**Hand-over after the visit to a culvert and tank inspection contractor**

The customer inspects road culverts, storm drains and storage tanks. Today they send people in, with a gas test and a rescue crew each time. They want a small wheeled inspection quadcopter that flies, but can also roll in contact with floors, walls and ceilings while it films. They run several crews and lose machines, so expect 25 a year.

What they need:

- It works in pipes from 450 mm bore.
- Ready to fly it weighs no more than 1.1 kg, because it is lowered and fetched by hand.
- It flies for 0.12 h (a little over 7 minutes) on one charge, with 290 W in hover. The chargers in their vans take 14.8 V packs.
- It sends live 4K colour video and a thermal picture. The colour view must swing from straight up to straight down, 180 degrees. It is dark inside, so it brings its own light. It carries nothing else.
- It survives a level fall from 0.5 m onto a hard floor, and a sideways knock of 30 N at the edge of a wheel.
- Floors are wet and gritty and the air is damp.
- A damaged wheel is changed on site with hand tools, without opening the body.

The build cost should stay under 2,500 euros a machine, with tooling spread over the first year's 25.

Our side: we are a small robotics workshop with lathes, mills, a press brake, welding, a wood router and several kinds of 3D printer. Regular suppliers do castings, injection mouldings, circuit boards, cut rubber, springs, gears, anodising and paint, and we buy drone electronics from trade distributors.

---

**Rolling on any surface**

The machine must touch floor, wall and ceiling and keep its propellers off all three. A spherical cage would do that, but its struts cross the picture. Small driven wheels under the belly serve only the floor; a second set on top adds motors and mass. I choose two large free wheels on one axle, with the body swinging between them. The rotors tilt the body and push it along, and the wheels are the guard.

The wheels are 286 mm across and 278 mm apart over their outer faces. That rectangle has a diagonal of 399 mm, so it fits the 450 mm pipe. Everything rigid stays inside the wheel circle; the rod antenna comes nearest, about 9 mm inside.

The body must hang upright by itself. The pack is the heaviest thing aboard at 285 g, so it goes under the belly, on edge. The swinging part is about 734 g with its centre of mass an estimated 10.8 mm under the axle, which rights it with 0.734 x 9.81 x 10.8 = 78 N mm. Laid flat, the pack's middle would sit 10.5 mm higher and take 4 mm off that arm. Shifting 0.79 N of thrust between the front and rear pairs, 99 mm apart, holds the body against this moment. Two toothed stops set the pack fore and aft in 2 mm steps over ±4 mm. One millimetre turns the body about 2 degrees.

**Half a metre onto two wheels**

The fall brings 0.734 x 9.81 x 0.5 = 3.6 J. If axle and wheels give 15 mm, each wheel peaks at 3.6 / 0.015 = 240 N. The axle is therefore my landing spring, and I want it strong but soft.

Two saddles hold it at 35 mm from the middle, so the lever to the wheel is 103 mm and the moment 24.7 N m. A bare 6 mm carbon rod would see 1,170 MPa against its 1,200. An 8 mm carbon rod is over three times as stiff and lands harder. I keep the 6 mm rod and bond an 8 x 6.1 mm glass-fibre tube over its middle 160 mm. The rod then carries 62% of the moment, 720 MPa, and the tube 280 MPa of its 600. Where the tube ends, the bare rod sees 240 x 58 = 13.9 N m, or 656 MPa.

The saddles belong to one printed bridge that hangs from the frame plate, so most of the wheel load bypasses the thin duct walls. Collars bonded to the tube locate the axle endwise; sliding sideways into a wall puts an estimated 300 N on one of them.

Each hub has two 686-2RS bearings with their rows 14 mm apart. The 30 N knock gives 30 x 138 / 14 = 296 N on each, against a static rating of about 440 N. The seals are there for the grit. Hubs, caps and collars are turned aluminium; the axle ends are 7075, because the 6 mm journal is also drilled and tapped.

For wheels and frame plate I weigh carbon against glass-epoxy laminate. Glass would be cheaper, because the supplier who makes our circuit boards routes it from bare sheet. But with wheels 2.4 mm and a plate 2 mm thick it weighs about 57 g more, which takes 0.6 minutes off the flight. So both are carbon, 2 mm thick, cut from bought sheet on our own router with the dust drawn off. The sheet has fibres in four directions, because the spokes run in three. Carbon conducts, so the cut edges are smoothed and sealed with epoxy before any lead passes them.

**Four ducts, a camera and light**

The propellers are 76 mm in 79 mm bores, which leaves 1.5 mm at the tips. The front rotors stand 146 mm apart and the rear ones 113 mm. The front spacing leaves 48 mm between the lips, so the hood over the power board covers no inlet. The widest lip is 15 mm from the wheel, so larger rotors would use up the room in which the wheel flexes.

At 863 g each rotor lifts 216 g in hover. I expect about 420 g at full thrust, to be tested. If full thrust takes the motor's rated 0.03 N m, hover takes about 0.03 x 216 / 420 = 0.015 N m. The motors hang under the plate's arms. At 4.1 N an 8.5 x 2 mm arm, 49 mm from the rotor's axis to the plate's body, sees about 35 MPa, even without its end screw. Printed nylon arms would be at least eight times softer, so the plate is a separate piece.

The body, canopy and camera housing are PA12, printed from powder. Moulds for such hollow, undercut shapes would swallow the cost aim at 25 a year. The duct body is split on the centre plane, because the camera barrel is caught between two sleeves and one half must slide over its pivot.

The barrel turns 200 degrees on a metal-geared servo; 180 would miss straight up by about 4 on the wheels, where the body hangs nose down. At either end of the turn the lens pad stays 5 mm clear of the front wall. Even 40 g hanging 16 mm off the axis needs only 6 N mm; the servo is rated 50. An acetal bush carries the other end on a hollow pivot, through which the camera's lead runs. The thermal camera is fixed under the chin, 20 degrees down.

Light comes from four equal hexagonal drums with four LED boards each, aimed up, forward and down. The outer pair is turned out 28 degrees. A 40 mm fan on the canopy blows down over the video transmitter and the controllers, because rolling slowly gives them little air.

**Leads, assembly and repair**

I buy motors, propellers, servo, fan, cameras, radios, controllers and pack. The power board is ours: 10 V for the lamps, 5 V for servo and fan. The motor leads lie in channels open at the top, so the frame is soldered, tested and coated on the bench and then dropped in. The battery leads come up into a notch that the belly tray closes.

The order is: camera unit into the right half, left half over the pivot, lamps, wired frame, axle bridge, canopy, axle, belly tray, wheels, propellers, battery. The camera comes out through a hatch behind its lens. With the camera and the horn's screw out, the servo comes off downward on its own mount.

**Against the customer's list**

- Rolling on floor, wall and ceiling: to be tested. Everything rigid is inside the wheel circle, but the 4 x 420 g of thrust that must carry 863 g and press the wheels on is an estimate.
- 450 mm pipe: met, 399 mm diagonal.
- 1.1 kg: met. My design figure is 825 g, which assumes a lighter axle and belly. As built, the parts add up to about 863 g without leads.
- 0.12 h at 290 W: missed. 85% of the pack's 41 Wh gives 0.12 h at 290 W, but at 863 g I expect about 310 W and 6.8 minutes of pure hover. It must come down to 825 g: the other 38 g and the weight of leads, drip cover and duct stiffening have to be found elsewhere than in the duct walls, at a cost to be worked out. Even then the time passes by only 1%, so it must be measured in hover.
- 14.8 V: met, four cells.
- Live 4K and thermal video: to be tested. The camera and the recorder aboard are 4K, but whether the radio link carries 4K live is open, the more so between carbon wheels, which screen radio waves. The thermal camera does not tilt.
- 180 degree view: met in level hover. The barrel turns 100 degrees up and down from the body. On the wheels I expect the body to hang 10 to 12 degrees nose down, and the pack's stops correct only about 8 of them, so straight up takes 90 + 12 - 8 = 94 degrees. The other 6 are there because the 12 and the 8 are estimates; the hang must be measured to show the view on the wheels.
- Own light: fitted; brightness to be tested.
- Level fall from 0.5 m: to be tested. On paper the axle holds with its wheels upright; as it bows they splay and the load moves outward, which is still to be worked out for axle and bearings. The rear duct walls may take 1.4 of the 1.5 mm tip clearance. A printed bore scatters by more than the 0.1 mm left, so those walls must be stiffened. A fall on one wheel alone is good for about half that height.
- 30 N side knock: to be tested. The bearings hold. A free rim may bend some 35 mm; beside the lamps it touches the fairing after about 15 mm. One spoke alone would see 30 x 116 / 4.7 = 740 MPa, so I must work out how much the rings spread the load, and widen the spokes if that is too little.
- Wet and grit: to be tested. The wheel bearings are sealed, but the body has vents and a fan on top, so dripping water can get in. The fan needs a drip cover, which isn't in the model yet. All boards, those of the lamps too, are coated with acrylic lacquer against water; their sockets, the LEDs and the barometer are left free.
- Wheel change: met. One M3 screw frees wheel and hub; two 18 mm spanners part them.
- 2,500 euros: not costed; parts, labour and a 25th of the tooling must be priced before release. Printed shells, equal lamps and bought electronics serve it; carbon wheels and plate add to the cost.

One hazard stays open: the main battery path has no fuse, since a blown one would drop the machine. Only the thin feed to the power board is fused. As on all such craft, a short in the main path can set the pack alight. I must look for a fuse that carries the 72 A peak yet clears a short, or ask the customer about the risk.

Nothing aboard is explosion-proof, so the gas test must stay, with no flight in flammable gas. Whether that suits their tanks is still to be asked.

The model that follows doesn't have the last 38 g of savings, the stiffer duct walls or the drip cover yet, and that holds up its release.

design.py (build123d, millimetres) builds the pieces and their assembly, and ends with product, the parts list, where each made piece names the folder of its shop programs. Its other words: bodies: what moves as one, the first standing still; joins: how the copies of a body hold; joints: a tree, each at 0 in the pose drawn; rolls: how it runs on the floor; cables: drawn only; order: each copy with the way it comes from, and how far; show: about six seconds of the product at work; along: threaded on before the wire is fixed; in_place: wound, tied or threaded where it sits; yearly: how many are made in a year; spec: the ratings, loads, sizes and flows of such a product; drives: what moves each axis; tools: tool points with their payload; balances: it walks, flies, swims or balances. Part 1 of 3:

FILE: design.py
"""A ducted inspection quadcopter that hangs between two free wheels."""

import functools
import math

from build123d import *


# Body coordinates: origin in the middle between the ducts, x toward the left wheel, -y forward, z up.
PITCH = 10  # the body hangs nose down
WALL = 1.2  # printed shells
M2_CLEAR, M2_PRINTED, M2_HEAD, PILOT = 2.2, 2.4, 4.4, 1.7
M2_COARSE, M25_COARSE, M3_CLEAR = 2.6, 3.1, 3.4  # ISO 273; the coarse holes take up the scatter of the printed halves
PLAY = 0.3  # a side, between printed faces
INSERT_L, INSERT_HOLE, BOSS_D, BOSS_H = 4, 5.5, 6, 6.5

# Wheels and axle
WHEEL_D, TRACK = 286, 276
WHEEL_T = 2  # carbon laminate
RIM_W, RING_D, RING_W, SPOKES, SPOKE_W, DISC_D, WINDOW_R = 10, 157, 6, 6, 7, 44, 2
WHEEL_TURN = {-1: -18, 1: -7}
HUB_D, HUB_L, HUB_FLATS, HUB_CORNERS = 15, 19, 18, 20  # so that its bearings stand 14 apart and a spanner fits
SEAT_D, SEAT_PLAY, HUB_PITCH, WHEEL_SEAT, FLANGE_T, HUB_NUT_T = 16, 0.2, 0.75, 10, 2.5, 3  # M16 x 0.75
HUB_THREAD, THREAD_LEAD = (WHEEL_SEAT + WHEEL_T - 1, WHEEL_SEAT + WHEEL_T + HUB_NUT_T + 1), (SEAT_D - HUB_D) / 2
BEARING_BORE, BEARING_D, BEARING_W, INNER_RING_D = 6, 13, 5, 8.2  # bearing 686-2RS, sealed on both sides
HUB_SEAT_D, HUB_SHOULDER_D = BEARING_D - 0.008, 11.6  # 13 M7
HUB_X = TRACK / 2 - WHEEL_T / 2 - WHEEL_SEAT
AXLE_Y, AXLE_Z = -3, 2  # where the axle passes between the ducts, 2 clear of the rear ones
AXLE_D, AXLE_L, ON_AXLE = 6, 249, 6.1
AXLE_SLEEVE_D, AXLE_SLEEVE_L = 8, 160  # it ends between the ducts
FERRULE_D, FERRULE_DEPTH = 7.8, 12
FERRULE_FLOOR = HUB_X - AXLE_L / 2
JOURNAL_D, JOURNAL_L, JOURNAL_LEAD, JOURNAL_TAP = BEARING_BORE - 0.008, HUB_L - 0.3, 0.5, 9  # 6 g6
SPACER_D, SPACER_T, SPACER_RIB = 8, HUB_L - 2 * BEARING_W, (HUB_SHOULDER_D - 0.4, 2)
CAP_D, CAP_T, CAP_NOSE, CAP_SINK = 12, 3, 0.5, 6.8
BLOCK_X, BLOCK_SPAN, BLOCK_W, BLOCK_GAP, BLOCK_DEPTH = 35, 14, 7, 0.4, 8.5
SADDLE_LAND, SADDLE_MOUTH, SADDLE_H, SADDLE_Z = 2.5, 8.8, 7.5, AXLE_Z + BLOCK_GAP
COLLAR_D, COLLAR_BORE, COLLAR_L, COLLAR_FLANGE = 9.8, 8.2, 10, (13, 1.5)
COLLAR_X = BLOCK_X + BLOCK_W / 2 + PLAY
BRIDGE_Y, BRIDGE_T, BRIDGE_TIE, BRIDGE_BAY = -10, 2, 9, (19, 25)  # its web: place, thickness, top under the boards, x where it rises
BRIDGE_FLANGE = [(25, -13), (40, -14), (55.5, -10), (55.5, -4), (38, 2.5), (25, 2.5)]
BRIDGE_FOOT, BRIDGE_PEG, PEG_D = (26, -13.5), (45, -6.5), 3

# Rotors: (x, y, direction of the arm) on the left side
FRONT, REAR = (73, -55, -30), (56.5, 44, 44)
DUCT_TOP, DUCT_BOTTOM, DUCT_R = 23.5, -4.5, 39.5
INLET_R, LIP_R, LIP_ROUND, LIP_UNDER, SKIRT_R = 4, 49, 4.5, 13, 46.5
CREST_R = LIP_R - LIP_ROUND
DECK_T, DECK_R, WEB_NOTCH = 1.5, 53, (72.5, -4.2, 2)
MOTOR_D, MOTOR_BASE_D, MOTOR_BASE_T, MOTOR_L, MOTOR_PCD, PROP_PCD = 24.5, 17, 2.5, 14, 12, 5
MOTOR_SPACER_D, MOTOR_SPACER_T = 19, 3.5
PROP_D, PROP_HUB_D, PROP_HUB_T, BLADES = 76, 10, 6, 5
PROPELLERS = {"front right": (FRONT, -1, 5), "front left": (FRONT, 1, -25), "rear right": (REAR, -1, -45), "rear left": (REAR, 1, 0)}  # rotor, side, angle of a blade
BLADE = [(3.8, 6, 42, 0), (12, 14, 27, 0.5), (22, 21, 19, 1), (31, 21, 16, -0.5), (38.5, 13, 14, -4)]  # radius, chord, angle, sweep
LEAD_WAY, LEAD_TURN = 5, (45, 45)  # width; radius and angle at which the front motors' leads leave their arm
DECK_UNDER = DUCT_TOP - DECK_T
BAY = [(0, -78), (FRONT[0] - 15, -78), (FRONT[0] - 15, 52), (0, 52)]  # under the deck the lips have no skirt
MOTOR_Z = DUCT_TOP - MOTOR_SPACER_T
PROP_Z = MOTOR_Z - MOTOR_L

# Frame plate
PLATE_T, ARM_W, PAD_D, PAD_HOLE, PLATE_CORNER = 2, 8.5, 21, 5.5, 1.6
PLATE_TOP = DUCT_TOP + PLATE_T
PLATE_FRONT, PLATE_REAR, PLATE_NOSE_X, PLATE_SIDE_X, PLATE_FRONT_R, PLATE_REAR_R, WING_ROUND = -87.5, 67, 33, 55.5, 49, 47, 3.3
WING_SCREWS, REAR_SCREW = [(52, -7), (31, -1)], (8, 60)
SPARE_SCREW = (38, -10)  # fitted on the left only
CANOPY_SCREWS, TAIL_SCREW = [(22, -84), (26.5, -28.5)], (4, 49)
STACK_Y, STACK_PITCH, STANDOFF_L, STUD, BOARD_T, GROMMET_T = -2, 20, 5, 6, 1.6, 0.8
RISER_L, RISER_STUD, USB_Y = 7, 5, 3  # the flight controller stands so that a USB-C plug passes over the plate's screws
FEED_FUSE, FEED_FUSE_Y = (3.4, 9), 8.6
POWER_Y, POWER_SIZE, POWER_HOLES = -49, (32, 44), (26, 38)
POWER_SOCKETS = {"battery": (-3, 18), "signals": (12, 7), "left lamps": (4.5, -18), "right lamps": (-4.5, -18), "servo": (-12, -6), "fan": (-12, 6)}
SOCKET_PITCH = 1.25  # JST GH
POWER_PINS = {  # from pin 1
    "battery": [None, None, "VIN", "GND", None, None],
    "signals": ["GND", None, "SERVO_PWM", "LAMP_ON", None],
    "left lamps": ["+10V", "LAMP_RETURN"],
    "right lamps": ["+10V", "LAMP_RETURN"],
    "servo": ["GND", "+5V", "SERVO_PWM"],
    "fan": ["GND", "+5V", None, None],
}
PLATE_WINDOWS = [(STACK_Y + 2, 12, 28), (STACK_Y, 28, 12), (-22.5, 24, 5), (POWER_Y, 32, 30), (-68, 18, 16), (-75.5, 26, 4.5), (39.5, 5, 4.5)]  # y, width, length

# Front bar
BAR_Y, BAR_Z, SLEEVE_R, SLEEVE_BORE = -108, 4.5, 19, 17
RIGHT_MOUTH, LEFT_MOUTH, RIB_END, POCKET_END, SLEEVE_END, BAR_JOINT = 11, 38, 15, 47, 51, 56.5
FRONT_WALL, WALL_T, RECESS, CHEEK_Y, RIM_H = -89.5, 1.5, 5, -99, 2
REAR_WALL, SMA_Z = 66, 17.5
NOSE_R, LAMP_REACH, LAMP_X, LAMP_SPLAY = 13.5, 55.5, 67, 28
LAMP_Z, BAR_BOTTOM = DUCT_TOP - NOSE_R, DUCT_TOP - 2 * NOSE_R
POCKET_W, POCKET_BACK, LEDGE_W, LEDGE_T, LEDGE_CHEEK, LAMP_SCREW_Y = 21.5, 11.5, 4.8, 1.7, 8, 9
FAIRING = [(-57, 121.5, 14, 4.4), (-100, 121, -4, 9), (-128, 121, -4, 9)]  # y, outer x, lower z, corner radius
CORE_FLAT, CORE_L, CORE_RIM, LAMP_BOARD = 10.3, 21, 1.2, (14, 11.8, 0.8)
LAMP_WAY, LAMP_LOOP = 8, 5
LAMP_FACETS = (0, 60, 120, 180)
LAMP_PAD_PITCH, LAMP_PAD_Y = 3.5, -1.5  # on the back of each board
LAMP_PLUG, LAMP_PLUG_AT = (9, 4.3, 3.2), Pos(0, 7.3, -2)
DOWELS, DOWEL_HOLE, DOWEL_BOSS = [(-81.5, 12), (62, 6)], 2.1, 5.5
TRAY_SCREWS = [(29.5, FRONT[1]), (17.5, 62.5)]
DUCT_FLANGE, DUCT_FLANGES = 5, [(145, 210), (156, 222)]  # width; from and to which angle on a front and a rear duct

# Camera barrel: its lens looks along -y
TILT, TILT_RANGE = 26, 200  # 10 to spare at each end, as the body hangs nose down on its wheels
BARREL_R, BARREL_WALL, BARREL_START, BARREL_END = 16, 1.2, -14, 41.5
LENS_PAD, LENS_RING_D, LENS_RING_T, LENS_D, LENS_SCREWS, EAR_R, PAD_ROUND = 16.5, 20, 3.5, 12.6, 18, 2.6, 1.5
CAMERA, CAMERA_SEAT = (19, 16.5, 21), 9.5
HATCH_X, HATCH_Y, HATCH_SCREW, HATCH_SEAT = (-10.2, 22), 9.5, 17.5, 1.7
PIVOT_D, PIVOT_BORE, END_FLOAT = 9, 6.5, 0.8
COAX_LOOP, COAX_WINDOW = 9, ((47, 55), (BAR_Y - 5, BAR_Y + 12))
BUSH_X, BUSH_D, BUSH_TIGHT, BUSH_BORE, BUSH_L, BUSH_FLANGE = 45, 12, 0.09, 9.4, 3.5, (15, 1)
SERVO, SERVO_TOP, SERVO_NOSE, SERVO_TAB, SERVO_HOLES = (18, 20, 8.6), 21, 4.3, 25, (-6.8, 18.2)
HORN, HORN_HUB, HORN_FACE = (18, 4, 1.5), 7, 16
BAY_START, BAY_STEP, BAY_END, BAY_Y, BAY_TOP = 15.4, 40.5, 48.2, (BAR_Y - 10, BAR_Y + 21.3), BAR_Z + 5.2
MOUNT_SCREWS = [(44, BAR_Y), CANOPY_SCREWS[0]]

# Canopy
CANOPY_W, HOOD_W, HOOD_FRONT, HOOD_LOW, HOOD_HIGH = 41, 36.5, -81.5, 42, 52.5
CANOPY_WALL = 1
HOOD_CROWN, HOOD_EDGE, HOOD_NOSE, HOOD_BLEND, HOOD_SEAM = 1.2, 8, 10, 12, 6
TOWER_FRONT, TOWER_REAR, TOWER_TOP, TOWER_EDGE, SHELF_REAR, SHELF_T = -19.5, 17, 81, 4.5, 24.5, 5
TAIL_W, TAIL_REAR, TAIL_TOP, TAIL_EDGE, LUG_D, LUG_T = 20, 43, 40, 6, 7, 2.5
LUG_BLEND, SHELF_BLEND, TOWER_ROUND = 2, 3, 0.5
SHELF_POCKET = 24  # under the shelf, between its screws
VENT_Y, VENT_W, VENT_H = 3, 20, 10  # for the USB-C plug
FAN, FAN_T, FAN_PITCH, FAN_Y, FAN_SINK = 40, 10, 32, 2, 1.5
FAN_SEAMS, FAN_RELIEF, FAN_SLOT = 22, 0.8, (4, 1.5)  # slot: width, depth
VIDEO_ANTENNA_Z, VIDEO_ANTENNA_RISE, STALK_D, STALK_L = 60.5, 39, 3.5, 52
ROD_Y, ROD_D, ROD_L = 82, 8, 87

PLUG_AT, PLUG_L, SOCKET_L, LEAD_D = Pos(-9, 91, 13) * Rot(Y=-11) * Rot(Z=60), 16, 8, 3.3
PLUG_PITCH, PIN_D, CONTACT_D = 7.2, 3.5, 4.3  # XT60
CAPACITOR_AT, CAPACITOR_D, CAPACITOR_L = Pos(1, -3, 30.5) * Rot(X=42), 8, 12  # in the plug's sleeve

# Belly and battery; the pack stands on edge between two stops, and holds the body's centre of mass 11 under the axle
TRAY_T, TRAY_SEAT, TRAY_W, TRAY_RIB, KEEL_W, KEEL_Z, PAD_T = 1.2, 2, 42, -52.5, 24, -24, 1
BATTERY, BATTERY_Y, STRAP_SPAN, STRAP_W, STRAP_T, STRAP_BAR = (26, 114, 47), 17, 38, 15, 1, 2
STRAPS = [BATTERY_Y + end * STRAP_SPAN / 2 for end in (-1, 1)]
STOP_FOOT, STOP_WALL, STOP_DEPTH, STOP_CHEEK, STOP_SCREW, STOP_TRIM = (18, 17, 2.7), 2.2, 12, 5, 9, 4
TOOTH, TOOTH_PITCH, TOOTH_PLAY = (4, 0.8, 0.7), 2, 0.1
CHIN_AT, CHIN_DIP, THERMAL_SCREWS = (0, -80, -17.5), 20, 15
BATTERY_TOP = KEEL_Z - PAD_T
NOTCH_X, NOTCH_W, LEAD_Z, SHELF_LEDGE, TIE_Y = 10, 8, 6.5, (7, 2), 55  # the battery leads' way out
SHELF_LOW = LEAD_Z + LEAD_D / 2

UP = (Align.CENTER, Align.CENTER, Align.MIN)
DOWN = (Align.CENTER, Align.CENTER, Align.MAX)
SIDES = (-1, 1)


def both(points):
    """Points of the left side and their mirror images."""
    return [(side * x, y) for x, y in points for side in SIDES]


def polar(radius, degrees):
    return radius * math.cos(math.radians(degrees)), radius * math.sin(math.radians(degrees))


def block(x, y, z, mode=Mode.ADD):
    """A box between three pairs of limits."""
    with Locations((sum(x) / 2, sum(y) / 2, sum(z) / 2)):
        Box(abs(x[1] - x[0]), abs(y[1] - y[0]), abs(z[1] - z[0]), mode=mode)


def rotor_at(rotor, side=1):
    """On a rotor's axis at z = 0, with x along its arm."""
    return Pos(side * rotor[0], rotor[1]) * Rot(Z=90 - side * (90 - rotor[2]))


def arm_tip(rotor):
    return tuple((rotor_at(rotor) * Pos(CREST_R, 0)).position)[:2]


def lead_branch(side=1):
    """Where a front motor's leads turn off along -x to pass the canopy's boss."""
    return rotor_at(FRONT, side) * Pos(-LEAD_TURN[0], 0) * Rot(Z=side * LEAD_TURN[1])


def lamps_at(side=1):
    """The inner and the outer lamp; each shines along its -y."""
    return [Pos(side * LAMP_X, FRONT[1] - LAMP_REACH, LAMP_Z), Pos(side * FRONT[0], FRONT[1], LAMP_Z) * Rot(Z=side * LAMP_SPLAY) * Pos(0, -LAMP_REACH)]


# ---------------------------------------------------------------- wheels and axle


def make_wheel():
    with BuildPart() as wheel:
        with BuildSketch() as face:
            Circle(WHEEL_D / 2)
            Circle(WHEEL_D / 2 - RIM_W, mode=Mode.SUBTRACT)
            Circle((RING_D + RING_W) / 2)
            Circle((RING_D - RING_W) / 2, mode=Mode.SUBTRACT)
            Circle(DISC_D / 2)
            with PolarLocations(0, SPOKES):
                Rectangle((WHEEL_D - RIM_W) / 2, SPOKE_W, align=(Align.MIN, Align.CENTER))
            fillet([v for v in face.vertices() if abs(v.Y) > 0.01], WINDOW_R)
            Circle((SEAT_D + SEAT_PLAY) / 2, mode=Mode.SUBTRACT)
        extrude(amount=WHEEL_T)
    return wheel.part


def spanner_flats():
    """Hexagon bar with its corners turned off."""
    with BuildSketch() as section:
        RegularPolygon(HUB_FLATS / 2, 6, major_radius=False)
        Circle(HUB_CORNERS / 2, mode=Mode.INTERSECT)
    return section.sketch


def make_hub():
    with BuildPart() as hub:
        Cylinder(HUB_D / 2, HUB_L, align=UP)
        with Locations((0, 0, WHEEL_SEAT)):
            Cylinder(SEAT_D / 2, HUB_THREAD[1] - THREAD_LEAD - WHEEL_SEAT, align=UP)  # the wheel's seat and the nut's thread
        with Locations((0, 0, HUB_THREAD[1])):
            Cone(SEAT_D / 2, HUB_D / 2, THREAD_LEAD, align=DOWN)
        with BuildSketch(Plane.XY.offset(WHEEL_SEAT)):
            add(spanner_flats())
        extrude(amount=-FLANGE_T)
        Hole(HUB_SHOULDER_D / 2)
        with Locations((0, 0, BEARING_W / 2), (0, 0, HUB_L - BEARING_W / 2)):
            Cylinder(HUB_SEAT_D / 2, BEARING_W, mode=Mode.SUBTRACT)  # seats for 686-2RS bearings
        rounds = hub.edges().filter_by(GeomType.CIRCLE).group_by(Axis.Z)
        chamfer(rounds[0] + rounds[-1], 0.3)
    return hub.part


def make_hub_nut():
    with BuildPart() as nut:
        extrude(spanner_flats(), amount=HUB_NUT_T)
        Hole(SEAT_D / 2)  # M16 x 0.75
    return nut.part


def make_bearing_spacer():
    """Its rib keeps it on the hub's axis until the journal is through."""
    with BuildPart() as spacer:
        Cylinder(SPACER_D / 2, SPACER_T, align=UP)
        with Locations((0, 0, SPACER_T / 2)):
            Cylinder(SPACER_RIB[0] / 2, SPACER_RIB[1])
        Hole(ON_AXLE / 2)
    return spacer.part


def make_axle_end():
    """A ferrule that bottoms on the rod, and a journal for both bearings; z = 0 is their shoulder."""
    with BuildPart() as end:
        Cylinder(FERRULE_D / 2, FERRULE_FLOOR + FERRULE_DEPTH, align=DOWN)
        Cylinder(JOURNAL_D / 2, JOURNAL_L, align=UP)
        chamfer(end.edges().group_by(Axis.Z)[-1], JOURNAL_LEAD)
        with Locations((0, 0, -FERRULE_FLOOR)):
            Cylinder(ON_AXLE / 2, FERRULE_DEPTH, align=DOWN, mode=Mode.SUBTRACT)
        chamfer(end.edges().group_by(Axis.Z)[0].sort_by(SortBy.RADIUS)[0], 0.3)
        Hole(2.5 / 2)  # vents the glue
        with Locations((0, 0, JOURNAL_L)):
            Hole(3 / 2, JOURNAL_TAP)  # M3
    return end.part


def make_axle_cap():
    with BuildPart() as cap:
        with Locations((0, 0, CAP_T)):
            Cylinder(CAP_D / 2, CAP_T - CAP_NOSE, align=DOWN)
        chamfer(cap.edges().filter_by(GeomType.CIRCLE).sort_by(Axis.Z)[-1], 0.5)
        Cylinder(SPACER_D / 2, CAP_NOSE, align=UP)  # meets the inner ring only
        with Locations((0, 0, CAP_T)):
            CounterSinkHole(M3_CLEAR / 2, CAP_SINK / 2, counter_sink_angle=90)  # ISO 10642 M3
    return cap.part


def make_axle_rod():
    # a solid rod, sleeved in its middle, bears a fall from half a metre
    with BuildPart() as rod:
        Cylinder(AXLE_D / 2, AXLE_L)
    return rod.part


def make_axle_sleeve():
    """Bonded over the rod where it bends most. It is glass fibre, so that the axle stays a soft landing spring"""
    with BuildPart() as tube:
        Cylinder(AXLE_SLEEVE_D / 2, AXLE_SLEEVE_L)
        Hole(ON_AXLE / 2)
    return tube.part


def make_axle_collar():
    """Bonded on the axle's sleeve outside each saddle, it takes a knock along the axle"""
    with BuildPart() as collar:
        Cylinder(COLLAR_FLANGE[0] / 2, COLLAR_FLANGE[1], align=UP)
        Cylinder(COLLAR_D / 2, COLLAR_L, align=UP)
        Hole(COLLAR_BORE / 2)
        chamfer(collar.edges().group_by(Axis.Z)[0], 0.3)
    return collar.part


def saddle_bore():
    """A short land between two flares, on which the axle rocks as it bows."""
    with BuildPart() as bore:
        with BuildSketch():
            half = [(SADDLE_LAND / 2, AXLE_SLEEVE_D / 2), (BLOCK_W / 2, SADDLE_MOUTH / 2), (BLOCK_W / 2, 0)]
            Polygon(*half, *[(-x, y) for x, y in reversed(half)], align=None)
        revolve(axis=Axis.X)
    return bore.part


def make_axle_block():
    """Two screws draw it against the axle's sleeve, across a gap to the saddle."""
    with BuildPart() as bearer:
        with BuildSketch(Plane.XY.offset(-BLOCK_DEPTH)):
            SlotCenterToCenter(BLOCK_SPAN, BLOCK_W, rotation=90)
            with GridLocations(1, BLOCK_SPAN, 1, 2):
                Circle(M2_PRINTED / 2, mode=Mode.SUBTRACT)
        extrude(amount=BLOCK_DEPTH - BLOCK_GAP)
        add(saddle_bore(), mode=Mode.SUBTRACT)
    return bearer.part


def insert_hole():
    """For an M2 heat-set insert that goes in along z."""
    Cylinder(3 / 2, INSERT_HOLE, align=UP, mode=Mode.SUBTRACT)
    Cone(3.5 / 2, 2.5 / 2, 0.5, align=UP, mode=Mode.SUBTRACT)


SADDLE_SCREWS = [(BLOCK_X, AXLE_Y + end * BLOCK_SPAN / 2) for end in SIDES]


def make_axle_bridge():
    """Carries both saddles between the frame plate's wings and the belly tray, clear of the duct walls"""
    top_screws, (foot_x, foot_y) = [*WING_SCREWS, SPARE_SCREW], BRIDGE_FOOT
    inner, outer, saddle_top, boss_end = BLOCK_X - BLOCK_W / 2, BLOCK_X + BLOCK_W / 2, SADDLE_Z + SADDLE_H, DECK_UNDER - BOSS_H
    tip = WING_SCREWS[0][0]
    with BuildPart() as bridge:
        with BuildSketch(Plane.XZ.offset(-BRIDGE_Y)):  # web
            Polygon((0, DUCT_BOTTOM), (foot_x, DUCT_BOTTOM), (foot_x, SADDLE_Z), (outer, SADDLE_Z), (outer, saddle_top), (tip, boss_end + 1), (tip, DECK_UNDER), (BRIDGE_BAY[1], DECK_UNDER), (BRIDGE_BAY[0], BRIDGE_TIE), (0, BRIDGE_TIE), align=None)
        extrude(amount=BRIDGE_T / 2, both=True)
        with BuildSketch(Plane.XY.offset(DECK_UNDER)) as flange:
            Polygon(*BRIDGE_FLANGE, align=None)
            fillet(flange.vertices(), 2)
        extrude(amount=-BRIDGE_T)
        with BuildSketch(Plane.XY.offset(SADDLE_Z)):  # saddle
            with Locations((BLOCK_X, AXLE_Y)):
                SlotCenterToCenter(BLOCK_SPAN, BLOCK_W, rotation=90)
        extrude(amount=SADDLE_H)
        with BuildSketch(Plane.YZ.offset(BLOCK_X)):  # rib from the saddle up to the flange
            Polygon((BRIDGE_Y, saddle_top), (AXLE_Y + BLOCK_SPAN / 2 + 2, saddle_top), (BRIDGE_FLANGE[-1][1] - 0.5, DECK_UNDER), (BRIDGE_Y, DECK_UNDER), align=None)
        extrude(amount=(BRIDGE_T + 1) / 2, both=True)
        with Locations((foot_x, foot_y, DUCT_BOTTOM)):  # foot for the belly tray
            Cylinder(BOSS_D / 2 + 0.2, saddle_top - DUCT_BOTTOM, align=UP)
        with BuildSketch(Plane.XY.offset(SADDLE_Z)):  # solid neck from the foot to the saddle
            SlotCenterPoint((Vector(BRIDGE_FOOT) + Vector(SADDLE_SCREWS[0])) / 2, BRIDGE_FOOT, BOSS_D)
        extrude(amount=SADDLE_H)
        with BuildSketch(Plane.XY.offset(saddle_top)):  # gusset between web, foot and saddle
            Polygon((BRIDGE_BAY[0] - 9, BRIDGE_Y), (foot_x, foot_y - 2.5), (BLOCK_X, BRIDGE_Y - 2), (BLOCK_X, AXLE_Y + 3), (inner, AXLE_Y + 3), align=None)
        extrude(amount=-BRIDGE_T)
        with Locations(Pos(0, 0, DECK_UNDER)), Locations(*top_screws):
            Cylinder(BOSS_D / 2, BOSS_H, align=DOWN)
        with Locations((*BRIDGE_PEG, DECK_UNDER)):
            Cone(PEG_D / 2, PEG_D / 2 - PLAY, DECK_T - PLAY, align=UP)
        with Locations((BLOCK_X, AXLE_Y, AXLE_Z)):
            add(saddle_bore(), mode=Mode.SUBTRACT)
        with Locations(*[Pos(x, y, DECK_UNDER) * Rot(X=180) for x, y in top_screws], *[Pos(x, y, SADDLE_Z) for x, y in SADDLE_SCREWS], Pos(foot_x, foot_y, DUCT_BOTTOM)):
            insert_hole()
        mirror(about=Plane.YZ)
    return bridge.part


# ---------------------------------------------------------------- frame plate


def recess_circle(behind):
    """Centre y and radius of the curved recess in the front wall, so far behind its face."""
    radius = (RIGHT_MOUTH**2 + RECESS**2) / (2 * RECESS)
    return FRONT_WALL + RECESS - radius, radius + behind


def make_frame_plate():
    rotors = [rotor_at(rotor, side) for rotor in (FRONT, REAR) for side in SIDES]
    with BuildPart() as plate:
        with BuildSketch() as face:
            half = [(PLATE_NOSE_X, PLATE_FRONT), (PLATE_NOSE_X, FRONT[1]), (PLATE_SIDE_X, FRONT[1]), (PLATE_SIDE_X, PLATE_REAR)]
            Polygon(*half, *[(-x, y) for x, y in reversed(half)], align=None)
            for rotor, radius in ((FRONT, PLATE_FRONT_R), (REAR, PLATE_REAR_R)):
                with Locations(*both([rotor[:2]])):
                    Circle(radius, mode=Mode.SUBTRACT)
            fillet([v for v in face.vertices() if abs(v.X) > PLATE_SIDE_X - 0.01], WING_ROUND)
            y, radius = recess_circle(WALL_T + 0.5)
            with Locations((0, y)):
                Circle(radius, mode=Mode.SUBTRACT)
            with Locations(*rotors):
                SlotCenterToCenter(2 * CREST_R, ARM_W)
                Rectangle(DECK_R, ARM_W, align=(Align.MAX, Align.CENTER))
                Circle(PAD_D / 2)
            tips, wings = [(at * Pos(CREST_R, 0)).position for at in rotors], [Vector(at) for at in both(WING_SCREWS[:1])]
            fillet([v for v in face.vertices() if all((Vector(v) - tip).length > ARM_W for tip in tips + wings)], PLATE_CORNER)
            for y, width, length in PLATE_WINDOWS:
                with Locations((0, y)):
                    RectangleRounded(width, length, 2, mode=Mode.SUBTRACT)
        extrude(amount=PLATE_T)
        with Locations(*rotors):
            Hole(PAD_HOLE / 2)
            with PolarLocations(MOTOR_PCD / 2, 4, 45):
                Hole(M2_CLEAR / 2)
        with Locations(*both([arm_tip(FRONT), arm_tip(REAR)])):
            Hole(M25_COARSE / 2)
        with Locations(*both([*WING_SCREWS, REAR_SCREW, SPARE_SCREW, *CANOPY_SCREWS]), TAIL_SCREW):
            Hole(M2_COARSE / 2)
        with Locations(*STACK_POSTS, *POWER_POSTS):
            Hole(M2_CLEAR / 2)
    return plate.part


STACK_POSTS = both([(STACK_PITCH / 2, STACK_Y + end * STACK_PITCH / 2) for end in SIDES])
POWER_POSTS = both([(POWER_HOLES[0] / 2, POWER_Y + end * POWER_HOLES[1] / 2) for end in SIDES])


def make_motor_spacer():
    with BuildPart() as spacer:
        Cylinder(MOTOR_SPACER_D / 2, MOTOR_SPACER_T, align=UP)
        Hole(PAD_HOLE / 2)
        with PolarLocations(MOTOR_PCD / 2, 4, 45):
            Hole(M2_PRINTED / 2)
    return spacer.part


# ---------------------------------------------------------------- ducts and front bar


@functools.cache
def duct_ring():
    """One duct with its lip still solid."""
    shoulder = DUCT_TOP - LIP_ROUND
    with BuildPart() as ring:
        with BuildSketch(Plane.XZ):
            with BuildLine():
                Polyline((CREST_R, DUCT_TOP), (DUCT_R - 1, DUCT_TOP), (DUCT_R - 1, DUCT_BOTTOM), (DUCT_R + WALL, DUCT_BOTTOM), (DUCT_R + WALL, LIP_UNDER), (SKIRT_R, LIP_UNDER))
                TangentArc((LIP_R, shoulder), (SKIRT_R, LIP_UNDER), tangent=(0, -1))
                TangentArc((LIP_R, shoulder), (CREST_R, DUCT_TOP), tangent=(0, 1))
            make_face()
        revolve(axis=Axis.Z)
    return ring.part


@functools.cache
def lip_room():
    """The lip is rolled over and open below"""
    shoulder, inner = DUCT_TOP - LIP_ROUND, DUCT_R + WALL
    with BuildPart() as room:
        with BuildSketch(Plane.XZ):
            with BuildLine():
                Polyline((inner, DUCT_TOP - INLET_R), (inner, LIP_UNDER - 1), (SKIRT_R - 1.5, LIP_UNDER - 1), (SKIRT_R - 1.5, LIP_UNDER + 0.3))
                TangentArc((LIP_R - WALL, shoulder), (SKIRT_R - 1.5, LIP_UNDER + 0.3), tangent=(0, -1))
                TangentArc((LIP_R - WALL, shoulder), (CREST_R, DUCT_TOP - WALL), tangent=(0, 1))
                Line((CREST_R, DUCT_TOP - WALL), (DUCT_R + INLET_R, DUCT_TOP - WALL))
                TangentArc((DUCT_R + INLET_R, DUCT_TOP - WALL), (inner, DUCT_TOP - INLET_R), tangent=(-1, 0))
            make_face()
        revolve(axis=Axis.Z)
    return room.part


def wing(wall=0.0):
    """The round-nosed lamp bar that sweeps round a front duct and fades into its lip; with a wall, the room in it."""
    root = DUCT_R + (WALL + 0.3 if wall else 0.5)
    with BuildPart() as limit:
        for y, outer, low, corner in FAIRING:
            with BuildSketch(Plane.XZ.offset(-y + wall)) as section:
                with Locations((SLEEVE_END, low + wall)):
                    Rectangle(outer - wall - SLEEVE_END, DUCT_TOP + 0.3 - low - 2 * wall, align=Align.MIN)
                fillet(section.vertices().group_by(Axis.X)[-1], corner - wall)
        loft(ruled=True)
    with BuildPart() as bar:
        with BuildSketch(Plane(origin=(*FRONT[:2], 0), x_dir=(*polar(1, -105), 0), z_dir=(*polar(1, -195), 0))):
            with BuildLine():
                low, high = BAR_BOTTOM + wall, DUCT_TOP - wall
                inner = [(root + 2.5, high), (root, high - 3.5)] if wall else [(root, high)]
                Polyline((LAMP_REACH, high), *inner, (root, low), (LAMP_REACH, low))
                ThreePointArc((LAMP_REACH, low), (LAMP_REACH + NOSE_R - wall, LAMP_Z), (LAMP_REACH, high))
            make_face()
        revolve(axis=Axis((*FRONT[:2], 0), (0, 0, 1)), revolution_arc=110)
        add(limit.part, mode=Mode.INTERSECT)
    return bar.part


def bar_section(y, z, radius, back):
    """A round nose with a flat top that runs back to the ducts."""
    with BuildSketch() as section:
        with BuildLine():
            foot = (y + math.sqrt(max(radius**2 - (z - BAR_BOTTOM) ** 2, 0)), BAR_BOTTOM)
            Polyline((y, z + radius), (back, z + radius), (back, BAR_BOTTOM), foot)
            ThreePointArc(foot, (y - radius, z), (y, z + radius))
        make_face()
    return section.sketch


def sleeve(mouth):
    """The solid sleeve from its mouth out to the inner lamp."""
    back, lamp_y = FRONT_WALL + WALL_T, FRONT[1] - LAMP_REACH
    with BuildPart() as body:
        with BuildSketch(Plane.YZ.offset(mouth)):
            with Locations((BAR_Y, BAR_Z)):
                Circle(SLEEVE_R)
        extrude(amount=POCKET_END - mouth)
        flats = [(POCKET_END, SLEEVE_END)] + [(mouth, RIB_END)] * (mouth < RIB_END)
        for start, end in flats:
            with BuildSketch(Plane.YZ.offset(start)):
                add(bar_section(BAR_Y, BAR_Z, SLEEVE_R, back))
            extrude(amount=end - start)
        for x, y, z, radius in ((SLEEVE_END, BAR_Y, BAR_Z, SLEEVE_R), (BAR_JOINT, lamp_y, LAMP_Z, NOSE_R)):
            with BuildSketch(Plane.YZ.offset(x)):
                add(bar_section(y, z, radius, back))
        loft(ruled=True)
    return body.part


def web_blend():
    """The lips' rounding, carried round the notch between two ducts."""
    throat, shoulder = WEB_NOTCH[2], DUCT_TOP - LIP_ROUND
    with BuildPart() as funnel:
        with BuildSketch(Plane.XZ):
            with BuildLine():
                Polyline((throat + LIP_ROUND, DUCT_TOP), (throat + LIP_ROUND, DUCT_TOP + 1), (0, DUCT_TOP + 1), (0, shoulder - 2), (throat, shoulder - 2), (throat, shoulder))
                TangentArc((throat, shoulder), (throat + LIP_ROUND, DUCT_TOP), tangent=(0, 1))
            make_face()
        revolve(axis=Axis.Z)
    with BuildPart() as blend:
        with BuildSketch(Plane.XY.offset(DUCT_TOP)):
            Circle(throat + LIP_ROUND + 1)
            Polygon(*[Vector(duct[:2]) - Vector(WEB_NOTCH[:2]) for duct in (FRONT, WEB_NOTCH, REAR)], align=None, mode=Mode.INTERSECT)
        extrude(amount=-LIP_ROUND - 0.5)
        add(funnel.part, mode=Mode.SUBTRACT)
    return blend.part


def duct_half(mouth):
    """What both halves of the body share, drawn on the left side: two ducts, their deck, the end walls, a sleeve and two lamp pockets."""
    ducts, wall_back = [FRONT[:2], REAR[:2]], FRONT_WALL + WALL_T
    top_bosses = [REAR_SCREW, *CANOPY_SCREWS] + [TAIL_SCREW] * (mouth == LEFT_MOUTH)
    tips = [arm_tip(FRONT), arm_tip(REAR)]

    with BuildPart() as solid_spots:  # what stays solid inside the hollow lips
        with Locations(Pos(0, 0, DUCT_TOP)), Locations(*top_bosses, *tips):
            Cylinder(BOSS_D / 2 + 0.3, BOSS_H, align=DOWN)
        with Locations(*lamps_at()), Locations((0, POCKET_BACK + WALL, 0)):
            Box(POCKET_W + 2 * WALL, 40, 40, align=(Align.CENTER, Align.MAX, Align.CENTER))
        block((0, BAR_JOINT), (BAR_Y, CHEEK_Y + 3), (DUCT_BOTTOM, DUCT_TOP))

    with BuildPart() as half:
        with Locations(*ducts):
            add(duct_ring())
        add(wing())
        add(sleeve(mouth))

        with BuildSketch(Plane.XY.offset(DUCT_TOP)):  # deck
            Polygon((0, wall_back), (PLATE_NOSE_X, wall_back), (POCKET_END, CHEEK_Y + 1), FRONT[:2], WEB_NOTCH[:2], REAR[:2], (20, REAR_WALL), (0, REAR_WALL), align=None)
            Polygon((-1, -80), (FRONT[0] - DECK_R, -80), (FRONT[0] - DECK_R, -14), (18, -14), (18, 12), (REAR[0] - DECK_R, 30), (REAR[0] - DECK_R, 45), (-1, 45), align=None, mode=Mode.SUBTRACT)
            with Locations(*ducts):
                Circle(CREST_R - 0.5, mode=Mode.SUBTRACT)
            with Locations(WEB_NOTCH[:2]):
                Circle(WEB_NOTCH[2] + LIP_ROUND + 0.5, mode=Mode.SUBTRACT)
            y, radius = recess_circle(0.5)
            with Locations((0, y)):
                Circle(radius, mode=Mode.SUBTRACT)
        extrude(amount=-DECK_T)
        with Locations(WEB_NOTCH[:2]):
            add(web_blend())

        with BuildSketch(Plane.XY.offset(DUCT_BOTTOM)) as front_wall:
            Polygon((0, FRONT_WALL), (PLATE_NOSE_X, FRONT_WALL), (POCKET_END + 1, CHEEK_Y - 0.5), (POCKET_END + 1, CHEEK_Y + 1.5), (PLATE_NOSE_X + 0.5, wall_back), (0, wall_back), align=None)
            y, radius = recess_circle(0)
            with Locations((0, y)):
                Circle(radius + WALL_T)
                Circle(radius, mode=Mode.SUBTRACT)
            with Locations((0, FRONT_WALL)):
                Rectangle(PLATE_NOSE_X, 40, align=(Align.CENTER, Align.MAX), mode=Mode.SUBTRACT)
            Rectangle(100, 300, align=(Align.MAX, Align.CENTER), mode=Mode.SUBTRACT)
        extrude(amount=DUCT_TOP - DUCT_BOTTOM)
        with BuildSketch(Plane.XY.offset(DUCT_TOP)):  # the rim that locates the plate
            add(front_wall.sketch_local)
            Rectangle(2 * PLATE_NOSE_X, 300, mode=Mode.INTERSECT)
        extrude(amount=RIM_H)
        block((0, 23), (REAR_WALL - WALL_T, REAR_WALL), (DUCT_BOTTOM, DUCT_TOP))
        if mouth == LEFT_MOUTH:  # the battery leads are laid in from below and tied under a ledge
            with Locations((NOTCH_X, REAR_WALL, SHELF_LOW)):
                block((-NOTCH_W / 2, NOTCH_W / 2), (-WALL_T, 0), (DUCT_BOTTOM - SHELF_LOW, 0), Mode.SUBTRACT)
                block((-SHELF_LEDGE[0] / 2, SHELF_LEDGE[0] / 2), (TIE_Y - 3 - REAR_WALL, -0.5), (0, SHELF_LEDGE[1]))

        with Locations(*ducts):
            Cylinder(DUCT_R, 100, mode=Mode.SUBTRACT)
        inlets = [e for e in half.edges().filter_by(GeomType.CIRCLE) if abs(e.radius - DUCT_R) < 0.01 and abs(e.center().Z - DUCT_TOP) < 0.01]
        fillet(inlets, INLET_R)
        for room in (wing(WALL), *(Pos(at) * lip_room() for at in ducts)):
            add(room - solid_spots.part, mode=Mode.SUBTRACT)
        with BuildSketch(Plane.XY.offset(DECK_UNDER)):
            Polygon(*BAY, align=None)
            with Locations(*ducts):
                Circle(CREST_R - 0.5, mode=Mode.SUBTRACT)
        extrude(amount=LIP_UNDER - 0.5 - DECK_UNDER, mode=Mode.SUBTRACT)

        with Locations(lamps_at()[1]):  # where the fairing rises, cheeks and a back wall carry the outer lamp's ledge under it
            block((-POCKET_W / 2 - WALL, POCKET_W / 2 + WALL), (POCKET_BACK - LEDGE_W, POCKET_BACK + WALL), (-NOSE_R, LEDGE_CHEEK - NOSE_R))
        for number, at in enumerate(lamps_at()):  # lamp pockets with their ledges and wire ways
            with Locations(at):
                block((-POCKET_W / 2, POCKET_W / 2), (-30, POCKET_BACK), (LEDGE_T - NOSE_R, 30), Mode.SUBTRACT)
                block((-POCKET_W / 2, POCKET_W / 2), (-30, POCKET_BACK - LEDGE_W), (-30, 0), Mode.SUBTRACT)
                with Locations((0, LAMP_SCREW_Y, -NOSE_R)):
                    Cylinder(M2_PRINTED / 2, 2 * LEDGE_T + 1, mode=Mode.SUBTRACT)
                with Locations(*[(end * POCKET_W / 2, 0, 0) for end in SIDES[: 2 - number]]):
                    Cylinder(LAMP_WAY / 2, 8, rotation=(0, 90, 0), mode=Mode.SUBTRACT)

        with Locations(Pos(0, 0, DUCT_TOP)), Locations(*top_bosses):
            Cylinder(BOSS_D / 2, BOSS_H, align=DOWN)
        with Locations(Pos(0, 0, DUCT_BOTTOM)), Locations(*TRAY_SCREWS):
            Cylinder(BOSS_D / 2 + 0.2, BOSS_H, align=UP)
        with BuildSketch(Plane.XY.offset(DUCT_BOTTOM)):  # flanges keep the ducts round where the belly tray hangs on them
            for duct, (start, end) in zip(ducts, DUCT_FLANGES):
                with Locations(duct):
                    SlotArc(Edge.make_circle(DUCT_R + (WALL + DUCT_FLANGE) / 2, start_angle=start, end_angle=end), DUCT_FLANGE)
        extrude(amount=WALL)
        with BuildSketch(Plane.XZ.offset(-FRONT[1])):  # and a rib hangs the front boss from the deck
            root, boss = FRONT[0] - DUCT_R - WALL / 2, TRAY_SCREWS[0][0] - BOSS_D / 2
            Polygon((root, DUCT_BOTTOM + BOSS_H), (root, DUCT_TOP - INLET_R), (root - WALL, DECK_UNDER + 0.5), (FRONT[0] - DECK_R + 1, DECK_UNDER + 0.5), (boss, DUCT_BOTTOM + BOSS_H), align=None)
        extrude(amount=WALL / 2, both=True)
        with BuildSketch(Plane.YZ):
            with Locations(*DOWELS):
                Circle(2.8)
                Circle(DOWEL_HOLE / 2, mode=Mode.SUBTRACT)
        extrude(amount=DOWEL_BOSS)

        with Locations(Pos(0, 0, DUCT_TOP)):  # holes for heat-set inserts
            with Locations(*top_bosses):
                CounterSinkHole(3 / 2, 3.5 / 2, INSERT_HOLE, 90)
            with Locations(*tips):
                CounterSinkHole(3.5 / 2, 4 / 2, INSERT_HOLE, 90)
        with Locations(Pos(0, 0, DUCT_BOTTOM)), Locations(*TRAY_SCREWS):
            insert_hole()
        with Locations(Pos(0, 0, DUCT_TOP)):  # the deck is clamped between the plate's wing and the axle bridge
            with Locations(*WING_SCREWS, SPARE_SCREW):
                Hole(M2_COARSE / 2, 2 * DECK_T)
            with Locations(BRIDGE_PEG):
                Hole(PEG_D / 2 + PLAY, 2 * DECK_T)
        across, deep = (-LEAD_WAY / 2, LEAD_WAY / 2), (LIP_UNDER - 1, DUCT_TOP + 1)
        with Locations(rotor_at(FRONT), rotor_at(REAR)):  # the motor leads' channels are open at the top all the way to the bay, so the wired frame drops in
            block((-CREST_R - 1, 1 - DUCT_R), across, (DUCT_TOP - 5, DUCT_TOP + 1), Mode.SUBTRACT)
        with Locations(rotor_at(REAR)):
            block((-DECK_R - 5, -CREST_R), across, deep, Mode.SUBTRACT)
        with Locations(lead_branch()):
            block((-20, 0.5), across, deep, Mode.SUBTRACT)
        with Locations((0, REAR_WALL, SMA_Z)):
            Cylinder(6.5 / 2, 8, rotation=(90, 0, 0), mode=Mode.SUBTRACT)  # SMA jack, 1/4-36

        with Locations(Pos(0, BAR_Y, BAR_Z) * Rot(Y=90)):
            Cylinder(SLEEVE_BORE, SLEEVE_END - 1, align=UP, mode=Mode.SUBTRACT)
            with Locations((0, 0, mouth)):
                Cone(SLEEVE_BORE + 0.4, SLEEVE_BORE - 0.1, 0.5, align=UP, mode=Mode.SUBTRACT)
        for x, y, z, radius in ((SLEEVE_END - 1, BAR_Y, BAR_Z, SLEEVE_BORE), (LAMP_X - POCKET_W / 2 - WALL_T, FRONT[1] - LAMP_REACH + 1, LAMP_Z - 1, NOSE_R - 2.5)):
            with BuildSketch(Plane.YZ.offset(x)):  # the bore follows the sleeve's taper
                with Locations((y, z)):
                    Circle(radius)
        loft(ruled=True, mode=Mode.SUBTRACT)
        block((POCKET_END + 0.5, SLEEVE_END + 2), (CHEEK_Y + 1.5, CHEEK_Y + 7), (LIP_UNDER - 1, LIP_UNDER + 4.5), Mode.SUBTRACT)  # powder runs out of the lip here
    return half.part


def cable_way(depth=10):
    """From the end of a sleeve back along the duct into the middle bay"""
    with BuildPart() as way:
        with Locations(Pos(45.5, -93.5, BAR_Z + 6) * Rot(Z=40)):
            Box(6, 19, depth, align=DOWN)
    return way.part

def make_left_duct_half():
    with BuildPart() as half:
        add(duct_half(LEFT_MOUTH))
        with BuildSketch(Plane.YZ.offset(BUSH_X)):  # bulkhead for the pivot bush
            with Locations((BAR_Y, BAR_Z)):
                Circle(SLEEVE_BORE + 0.5)
                Circle(BUSH_D / 2, mode=Mode.SUBTRACT)
        extrude(amount=WALL_T)
        block(*COAX_WINDOW, (BAR_Z - SLEEVE_R, BAR_Z), Mode.SUBTRACT)  # the camera's lead is drawn out here and laid into an open channel
        add(cable_way(2 * SLEEVE_R), mode=Mode.SUBTRACT)
        with BuildSketch(Plane.YZ.offset(BUSH_X)):
            with Locations((BAR_Y, BAR_Z)):
                Circle(BUSH_D / 2 + 2)
                Circle(BUSH_D / 2, mode=Mode.SUBTRACT)
        extrude(amount=BUSH_L)
    return half.part


def make_right_duct_half():
    (end_screw, _), rear_screw = MOUNT_SCREWS
    with BuildPart() as half:
        add(duct_half(RIGHT_MOUTH))
        with Locations(Pos(BAY_START, BAR_Y, BAR_Z) * Rot(Y=90)):  # past the barrel's end the sleeve is a thin shell
            Cylinder(SLEEVE_R - WALL, POCKET_END - BAY_START, align=UP, mode=Mode.SUBTRACT)
        block((RIGHT_MOUTH, PLATE_NOSE_X + 2), (BAR_Y + SLEEVE_BORE + 0.2, FRONT_WALL + 0.5), (-2, 12))
        block((BAY_START, BAY_STEP), BAY_Y, (-20, BAY_TOP), Mode.SUBTRACT)  # the servo goes in from below
        block((RIGHT_MOUTH - 1, BAY_END), BAY_Y, (-20, DUCT_BOTTOM), Mode.SUBTRACT)
        block((end_screw - 3.2, SLEEVE_END), (BAR_Y - 3.2, BAR_Y + 3.2), (DUCT_BOTTOM, DUCT_BOTTOM + BOSS_H))
        block((BAY_END, SLEEVE_END), (BAR_Y - 3.2, BAR_Y + 3.2), (BAR_Z - SLEEVE_BORE - 0.5, DUCT_BOTTOM))
        with Locations((*rear_screw, DUCT_BOTTOM)):
            Cylinder(BOSS_D / 2, DUCT_TOP - BOSS_H - DUCT_BOTTOM, align=UP)
        with Locations(Pos(0, 0, DUCT_BOTTOM)), Locations(*MOUNT_SCREWS):
            insert_hole()
        add(cable_way(), mode=Mode.SUBTRACT)
        mirror(about=Plane.YZ, mode=Mode.REPLACE)
    return half.part


def make_servo_mount():
    """The belly of the right sleeve; it comes off with the servo on it"""
    start, front, rear, seat = RIGHT_MOUTH, BAY_Y[0] + PLAY, BAY_Y[1] - PLAY, DUCT_BOTTOM - TRAY_SEAT
    end_screw, rear_screw = MOUNT_SCREWS
    with BuildPart() as mount:
        with BuildSketch(Plane.YZ.offset(start)):
            with Locations((BAR_Y, BAR_Z)):
                Circle(SLEEVE_R)
                Circle(SLEEVE_BORE, mode=Mode.SUBTRACT)
            with Locations((front, DUCT_BOTTOM)):
                Rectangle(40, 20, align=(Align.MIN, Align.MAX), mode=Mode.INTERSECT)
        extrude(amount=BAY_END - PLAY - start)
        block((start, BAY_STEP - PLAY), (BAR_Y + 14.5, rear), (seat, DUCT_BOTTOM))
        with BuildSketch(Plane.YZ.offset(SERVO_TAB)):  # the wall for the servo's tabs
            Polygon((front, BAY_TOP - PLAY), (front, BAR_Z - 15), (BAR_Y, BAR_Z - 18), (BAR_Y + 10, BAR_Z - 15), (BAR_Y + 14, seat + 0.5), (rear, seat + 0.5), (rear, BAY_TOP - PLAY), align=None)
            with Locations((BAR_Y - SERVO_NOSE + SERVO[1] / 2, BAR_Z - SERVO[2] / 2 - PLAY)):
                Rectangle(SERVO[1] + 2 * PLAY, 20, align=(Align.CENTER, Align.MIN), mode=Mode.SUBTRACT)
            with Locations(*[(BAR_Y + y, BAR_Z) for y in SERVO_HOLES]):
                Circle(PILOT / 2, mode=Mode.SUBTRACT)
        extrude(amount=BOSS_H)
        block((SERVO_TAB + 2, SERVO_TAB + BOSS_H), (BAR_Y - 8, BAR_Y + 9), (BAR_Z - 14, BAR_Z - 6.5), Mode.SUBTRACT)
        with BuildSketch(Plane.XY.offset(DUCT_BOTTOM)):
            with Locations((rear_screw[0], rear_screw[1] - 2)):
                SlotCenterToCenter(4, BLOCK_W, rotation=90)
        extrude(amount=-TRAY_SEAT)
        with Locations((*end_screw, DUCT_BOTTOM)):
            Cylinder(3.6, 9, align=DOWN)
        with Locations(Pos(0, 0, seat)), Locations(*MOUNT_SCREWS):
            Cylinder(M2_PRINTED / 2, 2 * TRAY_SEAT + 1, mode=Mode.SUBTRACT)
            Cylinder(M2_HEAD / 2, 10, align=DOWN, mode=Mode.SUBTRACT)
        mirror(about=Plane.YZ, mode=Mode.REPLACE)
    return mount.part


# ---------------------------------------------------------------- canopy


def canopy_body(wall=0.0):
    """Hood, tower and tail as one solid; with a wall, the room under them."""
    width, floor = CANOPY_W - 2 * wall, PLATE_TOP - wall
    neck = TOWER_FRONT + 0.3 + wall
    with BuildPart() as hood:
        with BuildSketch(Plane.YZ) as side:
            with BuildLine():
                brow, nape = (HOOD_FRONT + wall, HOOD_LOW - wall), (neck, HOOD_HIGH - wall)
                Polyline(brow, (HOOD_FRONT + wall, floor), (-5, floor), (-5, 70), (neck, 70), nape)
                SagittaArc(brow, nape, HOOD_CROWN)
            make_face()
            fillet(side.vertices().sort_by_distance((HOOD_FRONT, HOOD_LOW))[0], HOOD_NOSE - wall)
            fillet(side.vertices().sort_by_distance((neck, HOOD_HIGH))[0], HOOD_BLEND + wall)
        extrude(amount=width, both=True)
        with BuildSketch():
            half = [(HOOD_W / 2 - wall, HOOD_FRONT - 1), (width / 2 - 0.1, -4)]
            Polygon(*half, *[(-x, y) for x, y in reversed(half)], align=None)
        extrude(amount=TOWER_TOP, mode=Mode.INTERSECT)
        fillet([e for e in hood.edges() if abs(e.center().X) > 10 and e.center().Y < neck + 0.01 and e.center().Z > floor + 1], HOOD_EDGE - wall)
    with BuildPart() as tail:
        block((wall - TAIL_W / 2, TAIL_W / 2 - wall), (0, TAIL_REAR - wall), (floor, TAIL_TOP - wall))
        fillet([e for e in tail.edges() if e.center().Y > 1 and e.center().Z > floor + 1], TAIL_EDGE - wall)
    with BuildPart() as body:
        with BuildSketch(Plane.XY.offset(floor)):
            with Locations((0, (TOWER_FRONT + TOWER_REAR) / 2)):
                RectangleRounded(width, TOWER_REAR - TOWER_FRONT - 2 * wall, TOWER_EDGE - wall)
        extrude(amount=TOWER_TOP - wall - floor)
        add([hood.part, tail.part])
        if not wall:  # the hood runs into the tower without a crease
            fillet([e for e in body.edges(Select.NEW) if e.center().Y < TOWER_FRONT + TOWER_EDGE and e.center().Z > floor + 1], HOOD_SEAM)
    return body.part


VIDEO_ANTENNA_AT = Pos(0, TOWER_REAR, VIDEO_ANTENNA_Z) * Rot(X=VIDEO_ANTENNA_RISE - 90)
FAN_SCREWS = both([(FAN_PITCH / 2, FAN_Y + end * FAN_PITCH / 2) for end in SIDES])


def make_canopy():
    lugs = [(at, (at[0] / 2, min(max(at[1], HOOD_FRONT + 9), TAIL_REAR - 4))) for at in [*both(CANOPY_SCREWS), TAIL_SCREW]]
    with BuildPart() as canopy:
        add(canopy_body())
        with BuildSketch(Plane.XY.offset(TOWER_TOP)):  # shelf for the fan's rear screws
            with Locations((0, SHELF_REAR)):
                RectangleRounded(CANOPY_W, 20, 3.5, align=(Align.CENTER, Align.MAX))
        extrude(amount=-SHELF_T)
        with BuildSketch(Plane.YZ):  # blend under the shelf
            with Locations((TOWER_REAR + SHELF_BLEND, TOWER_TOP - SHELF_T - SHELF_BLEND)):
                Rectangle(SHELF_BLEND + 1, SHELF_BLEND + 1, align=(Align.MAX, Align.MIN))
                Circle(SHELF_BLEND, mode=Mode.SUBTRACT)
        extrude(amount=CANOPY_W / 2 - TOWER_EDGE, both=True)
        fillet(canopy.faces().sort_by(Axis.Z)[-1].edges(), TOWER_ROUND)
        block((-SHELF_POCKET / 2, SHELF_POCKET / 2), (TOWER_REAR, SHELF_REAR - WALL_T), (TOWER_TOP - SHELF_T - SHELF_BLEND, TOWER_TOP - WALL_T), Mode.SUBTRACT)
        with BuildSketch(Plane.XY.offset(PLATE_TOP)):
            for screw, root in lugs:
                SlotCenterPoint((Vector(screw) + Vector(root)) / 2, screw, LUG_D)
        extrude(amount=LUG_T)
        roots = canopy.edges().filter_by_position(Axis.Z, PLATE_TOP + LUG_T - 0.01, PLATE_TOP + LUG_T + 0.01)
        fillet(roots.filter_by(lambda edge: edge.is_interior), LUG_BLEND)
        add(canopy_body(CANOPY_WALL), mode=Mode.SUBTRACT)
        with BuildSketch(Plane.XY.offset(TOWER_TOP)):
            with Locations((0, FAN_Y)):
                Circle(FAN / 2 - 1.5)
            with Locations((0, TOWER_REAR - CANOPY_WALL - 0.2)):
                Rectangle(FAN, FAN, align=(Align.CENTER, Align.MIN), mode=Mode.SUBTRACT)
        extrude(amount=-2, mode=Mode.SUBTRACT)
        with Locations(Pos(0, 0, TOWER_TOP)), Locations(*FAN_SCREWS):
            Cylinder(3.7, SHELF_T, align=DOWN)
            Hole(4 / 2, SHELF_T + 0.1)
        with Locations(Pos(0, 0, PLATE_TOP + LUG_T)), Locations(*[screw for screw, _ in lugs]):
            Hole(M2_COARSE / 2, LUG_T + 1)
        with Locations(VIDEO_ANTENNA_AT):  # antenna socket
            Cylinder(4, 12)
            Cylinder(STALK_D / 2 + 0.1, 16, mode=Mode.SUBTRACT)
        with BuildSketch(Plane.YZ):  # air outlets; the right one also reaches the USB socket
            with Locations((VENT_Y, PLATE_TOP)):
                RectangleRounded(VENT_W, 2 * VENT_H, 3)
        extrude(amount=CANOPY_W, both=True, mode=Mode.SUBTRACT)
    return canopy.part


# ---------------------------------------------------------------- camera barrel


def make_barrel():
    bore, pad_half = BARREL_R - BARREL_WALL, LENS_SCREWS / 2 + EAR_R
    reach = math.hypot(LENS_PAD, pad_half)
    touch = polar(BARREL_R - 0.1, 180 - math.degrees(math.atan2(pad_half, LENS_PAD) + math.acos(BARREL_R / reach)) + 4)
    with BuildPart() as barrel:
        with BuildSketch(Plane.YZ.offset(BARREL_START - WALL)):
            Circle(BARREL_R)
        extrude(amount=BARREL_END - BARREL_START + WALL)
        chamfer(barrel.edges().filter_by(GeomType.CIRCLE), 0.5)
        with BuildSketch(Plane.YZ) as pad:  # lens pad
            Polygon((-LENS_PAD, pad_half), (-LENS_PAD, -pad_half), (touch[0], -touch[1]), touch, align=None)
            fillet(pad.vertices().group_by(Axis.X)[0], PAD_ROUND)
        extrude(amount=LENS_RING_D / 2, both=True)
        with BuildSketch(Plane.YZ.offset(BARREL_START)):
            Circle(bore)
        extrude(amount=BARREL_END - BARREL_START - WALL_T, mode=Mode.SUBTRACT)
        with BuildSketch(Plane.YZ):  # camera seat
            Circle(bore + 0.3)
            with Locations((-CAMERA_SEAT, 0)):
                Rectangle(40, 40, align=(Align.MIN, Align.CENTER), mode=Mode.SUBTRACT)
        extrude(amount=CAMERA[0] / 2 - 1, both=True)
        with BuildSketch(Plane.YZ.offset(HATCH_SCREW)):  # bridge for the hatch's screw
            Circle(bore + 0.3)
            with Locations((HATCH_Y, 0)):
                Rectangle(6, 40, align=(Align.MAX, Align.CENTER), mode=Mode.INTERSECT)
        extrude(amount=3, both=True)
        block(HATCH_X, (HATCH_Y, 20), (-20, 20), Mode.SUBTRACT)
        with Locations(Pos(HATCH_SCREW, HATCH_Y, 0) * Rot(X=90)):
            Cylinder(PILOT / 2, 7, align=UP, mode=Mode.SUBTRACT)
        with BuildSketch(Plane.YZ.offset(BARREL_START)):  # socket for the servo horn, open below
            SlotOverall(HORN[0] + 4, HORN[1] + 7, rotation=90)
        extrude(amount=-BARREL_START - HORN_FACE - HORN[2])
        with BuildSketch(Plane.YZ.offset(-HORN_FACE)):
            Rectangle(HORN[1] + PLAY, 2 * HORN[0])
            Circle(HORN_HUB / 2 + PLAY / 2)
            Rectangle(HORN_HUB + PLAY, HORN[0], align=(Align.CENTER, Align.MAX))
        extrude(amount=-HORN[2], mode=Mode.SUBTRACT)
        with Locations(Pos(BARREL_END, 0, 0) * Rot(Y=90)):  # hollow pivot
            Cylinder(BUSH_D / 2 + 0.5, BUSH_X - BUSH_FLANGE[1] - END_FLOAT - BARREL_END, align=UP)
            Cylinder(PIVOT_D / 2, BUSH_X + BUSH_L - BARREL_END, align=UP)
        chamfer(barrel.edges().group_by(Axis.X)[-1], 0.4)
        with Locations(Rot(Y=90)):
            Cylinder(PIVOT_BORE / 2, SLEEVE_END, align=UP, mode=Mode.SUBTRACT)
            Cylinder(M2_PRINTED / 2, SERVO_TOP, align=DOWN, mode=Mode.SUBTRACT)
        with Locations(Rot(X=90)):
            Cylinder(LENS_D / 2 + 0.3, LENS_PAD, align=UP, mode=Mode.SUBTRACT)
            with GridLocations(1, LENS_SCREWS, 1, 2):
                Cylinder(1, LENS_PAD, align=UP, mode=Mode.SUBTRACT)
    return barrel.part


def make_barrel_hatch():
    """Opposite the lens; with the lens turned up, the camera comes out here"""
    with BuildPart() as hatch:
        with BuildSketch(Plane.YZ.offset(HATCH_X[0] + PLAY)):
            Circle(BARREL_R)
            Circle(BARREL_R - BARREL_WALL, mode=Mode.SUBTRACT)
            with Locations((HATCH_Y, 0)):
                Rectangle(20, 40, align=(Align.MIN, Align.CENTER), mode=Mode.INTERSECT)
        extrude(amount=HATCH_X[1] - HATCH_X[0] - 2 * PLAY)
        with Locations(Pos(HATCH_SCREW, HATCH_Y, 0) * Rot(X=-90)):
            Cylinder(3.5, BARREL_R - HATCH_Y - 0.7, align=UP)
            Cylinder(M2_PRINTED / 2, HATCH_SEAT, align=UP, mode=Mode.SUBTRACT)
            with Locations((0, 0, HATCH_SEAT)):
                Cylinder(2.4, 10, align=UP, mode=Mode.SUBTRACT)
    return hatch.part


def make_pivot_bush():
    with BuildPart() as bush:
        Cylinder((BUSH_D + BUSH_TIGHT) / 2, BUSH_L, align=UP)
        chamfer(bush.edges().group_by(Axis.Z)[-1], 0.3)
        Cylinder(BUSH_FLANGE[0] / 2, BUSH_FLANGE[1], align=DOWN)
        Hole(BUSH_BORE / 2)
        chamfer(bush.edges().group_by(Axis.Z)[0].sort_by(SortBy.RADIUS)[0], 0.3)
    return bush.part


def make_lens_ring():
    with BuildPart() as ring:
        with BuildSketch():
            Circle(LENS_RING_D / 2)
            with GridLocations(1, LENS_SCREWS, 1, 2):
                Circle(EAR_R)
        extrude(amount=LENS_RING_T)
        with Locations((0, 0, LENS_RING_T)):
            CounterSinkHole(LENS_D / 2 + 0.2, LENS_D / 2 + 0.7, counter_sink_angle=90)
            with GridLocations(1, LENS_SCREWS, 1, 2):
                CounterBoreHole(1, 1.65, 1.6)
    return ring.part


# ---------------------------------------------------------------- lamps


def make_lamp_core():
    back, foot, rib = POCKET_BACK - PLAY, LEDGE_T - NOSE_R, LAMP_BOARD[0] / 2 + 0.2 + WALL / 2
    with BuildPart() as core:
        with BuildSketch(Plane.YZ):
            RegularPolygon(CORE_FLAT, 6, major_radius=False)
        extrude(amount=CORE_L / 2, both=True)
        with BuildSketch(*[Plane.YZ.offset(end * rib) for end in SIDES]):
            RegularPolygon(CORE_FLAT + CORE_RIM, 6, major_radius=False)
        extrude(amount=WALL / 2, both=True)
        block((-CORE_L, CORE_L), (back, 20), (-20, 20), Mode.SUBTRACT)
        with BuildSketch(Plane.YZ):
            RegularPolygon(CORE_FLAT - 1, 6, major_radius=False)
            with Locations((back - 1, 0)):
                Rectangle(10, 30, align=(Align.MIN, Align.CENTER), mode=Mode.SUBTRACT)
        extrude(amount=CORE_L, both=True, mode=Mode.SUBTRACT)
        block((-4, 4), (POCKET_BACK - LEDGE_W, back), (foot, LAMP_PLUG_AT.position.Z))  # foot
        with Locations((0, LAMP_SCREW_Y, foot)):
            Cylinder(PILOT / 2, 6.5, align=UP, mode=Mode.SUBTRACT)
        for end in SIDES:  # the plugged leads pass up through these notches as the lamp goes in
            block((end * (rib + WALL / 2), end * CORE_L), (-LAMP_WAY / 2, LAMP_WAY / 2), (foot, 0), Mode.SUBTRACT)
        with Locations(*[Rot(X=angle) * Pos(0, 0, CORE_FLAT) for angle in LAMP_FACETS]):
            Box(10, 8, 3, mode=Mode.SUBTRACT)  # for the resistor and leads behind each board
    return core.part
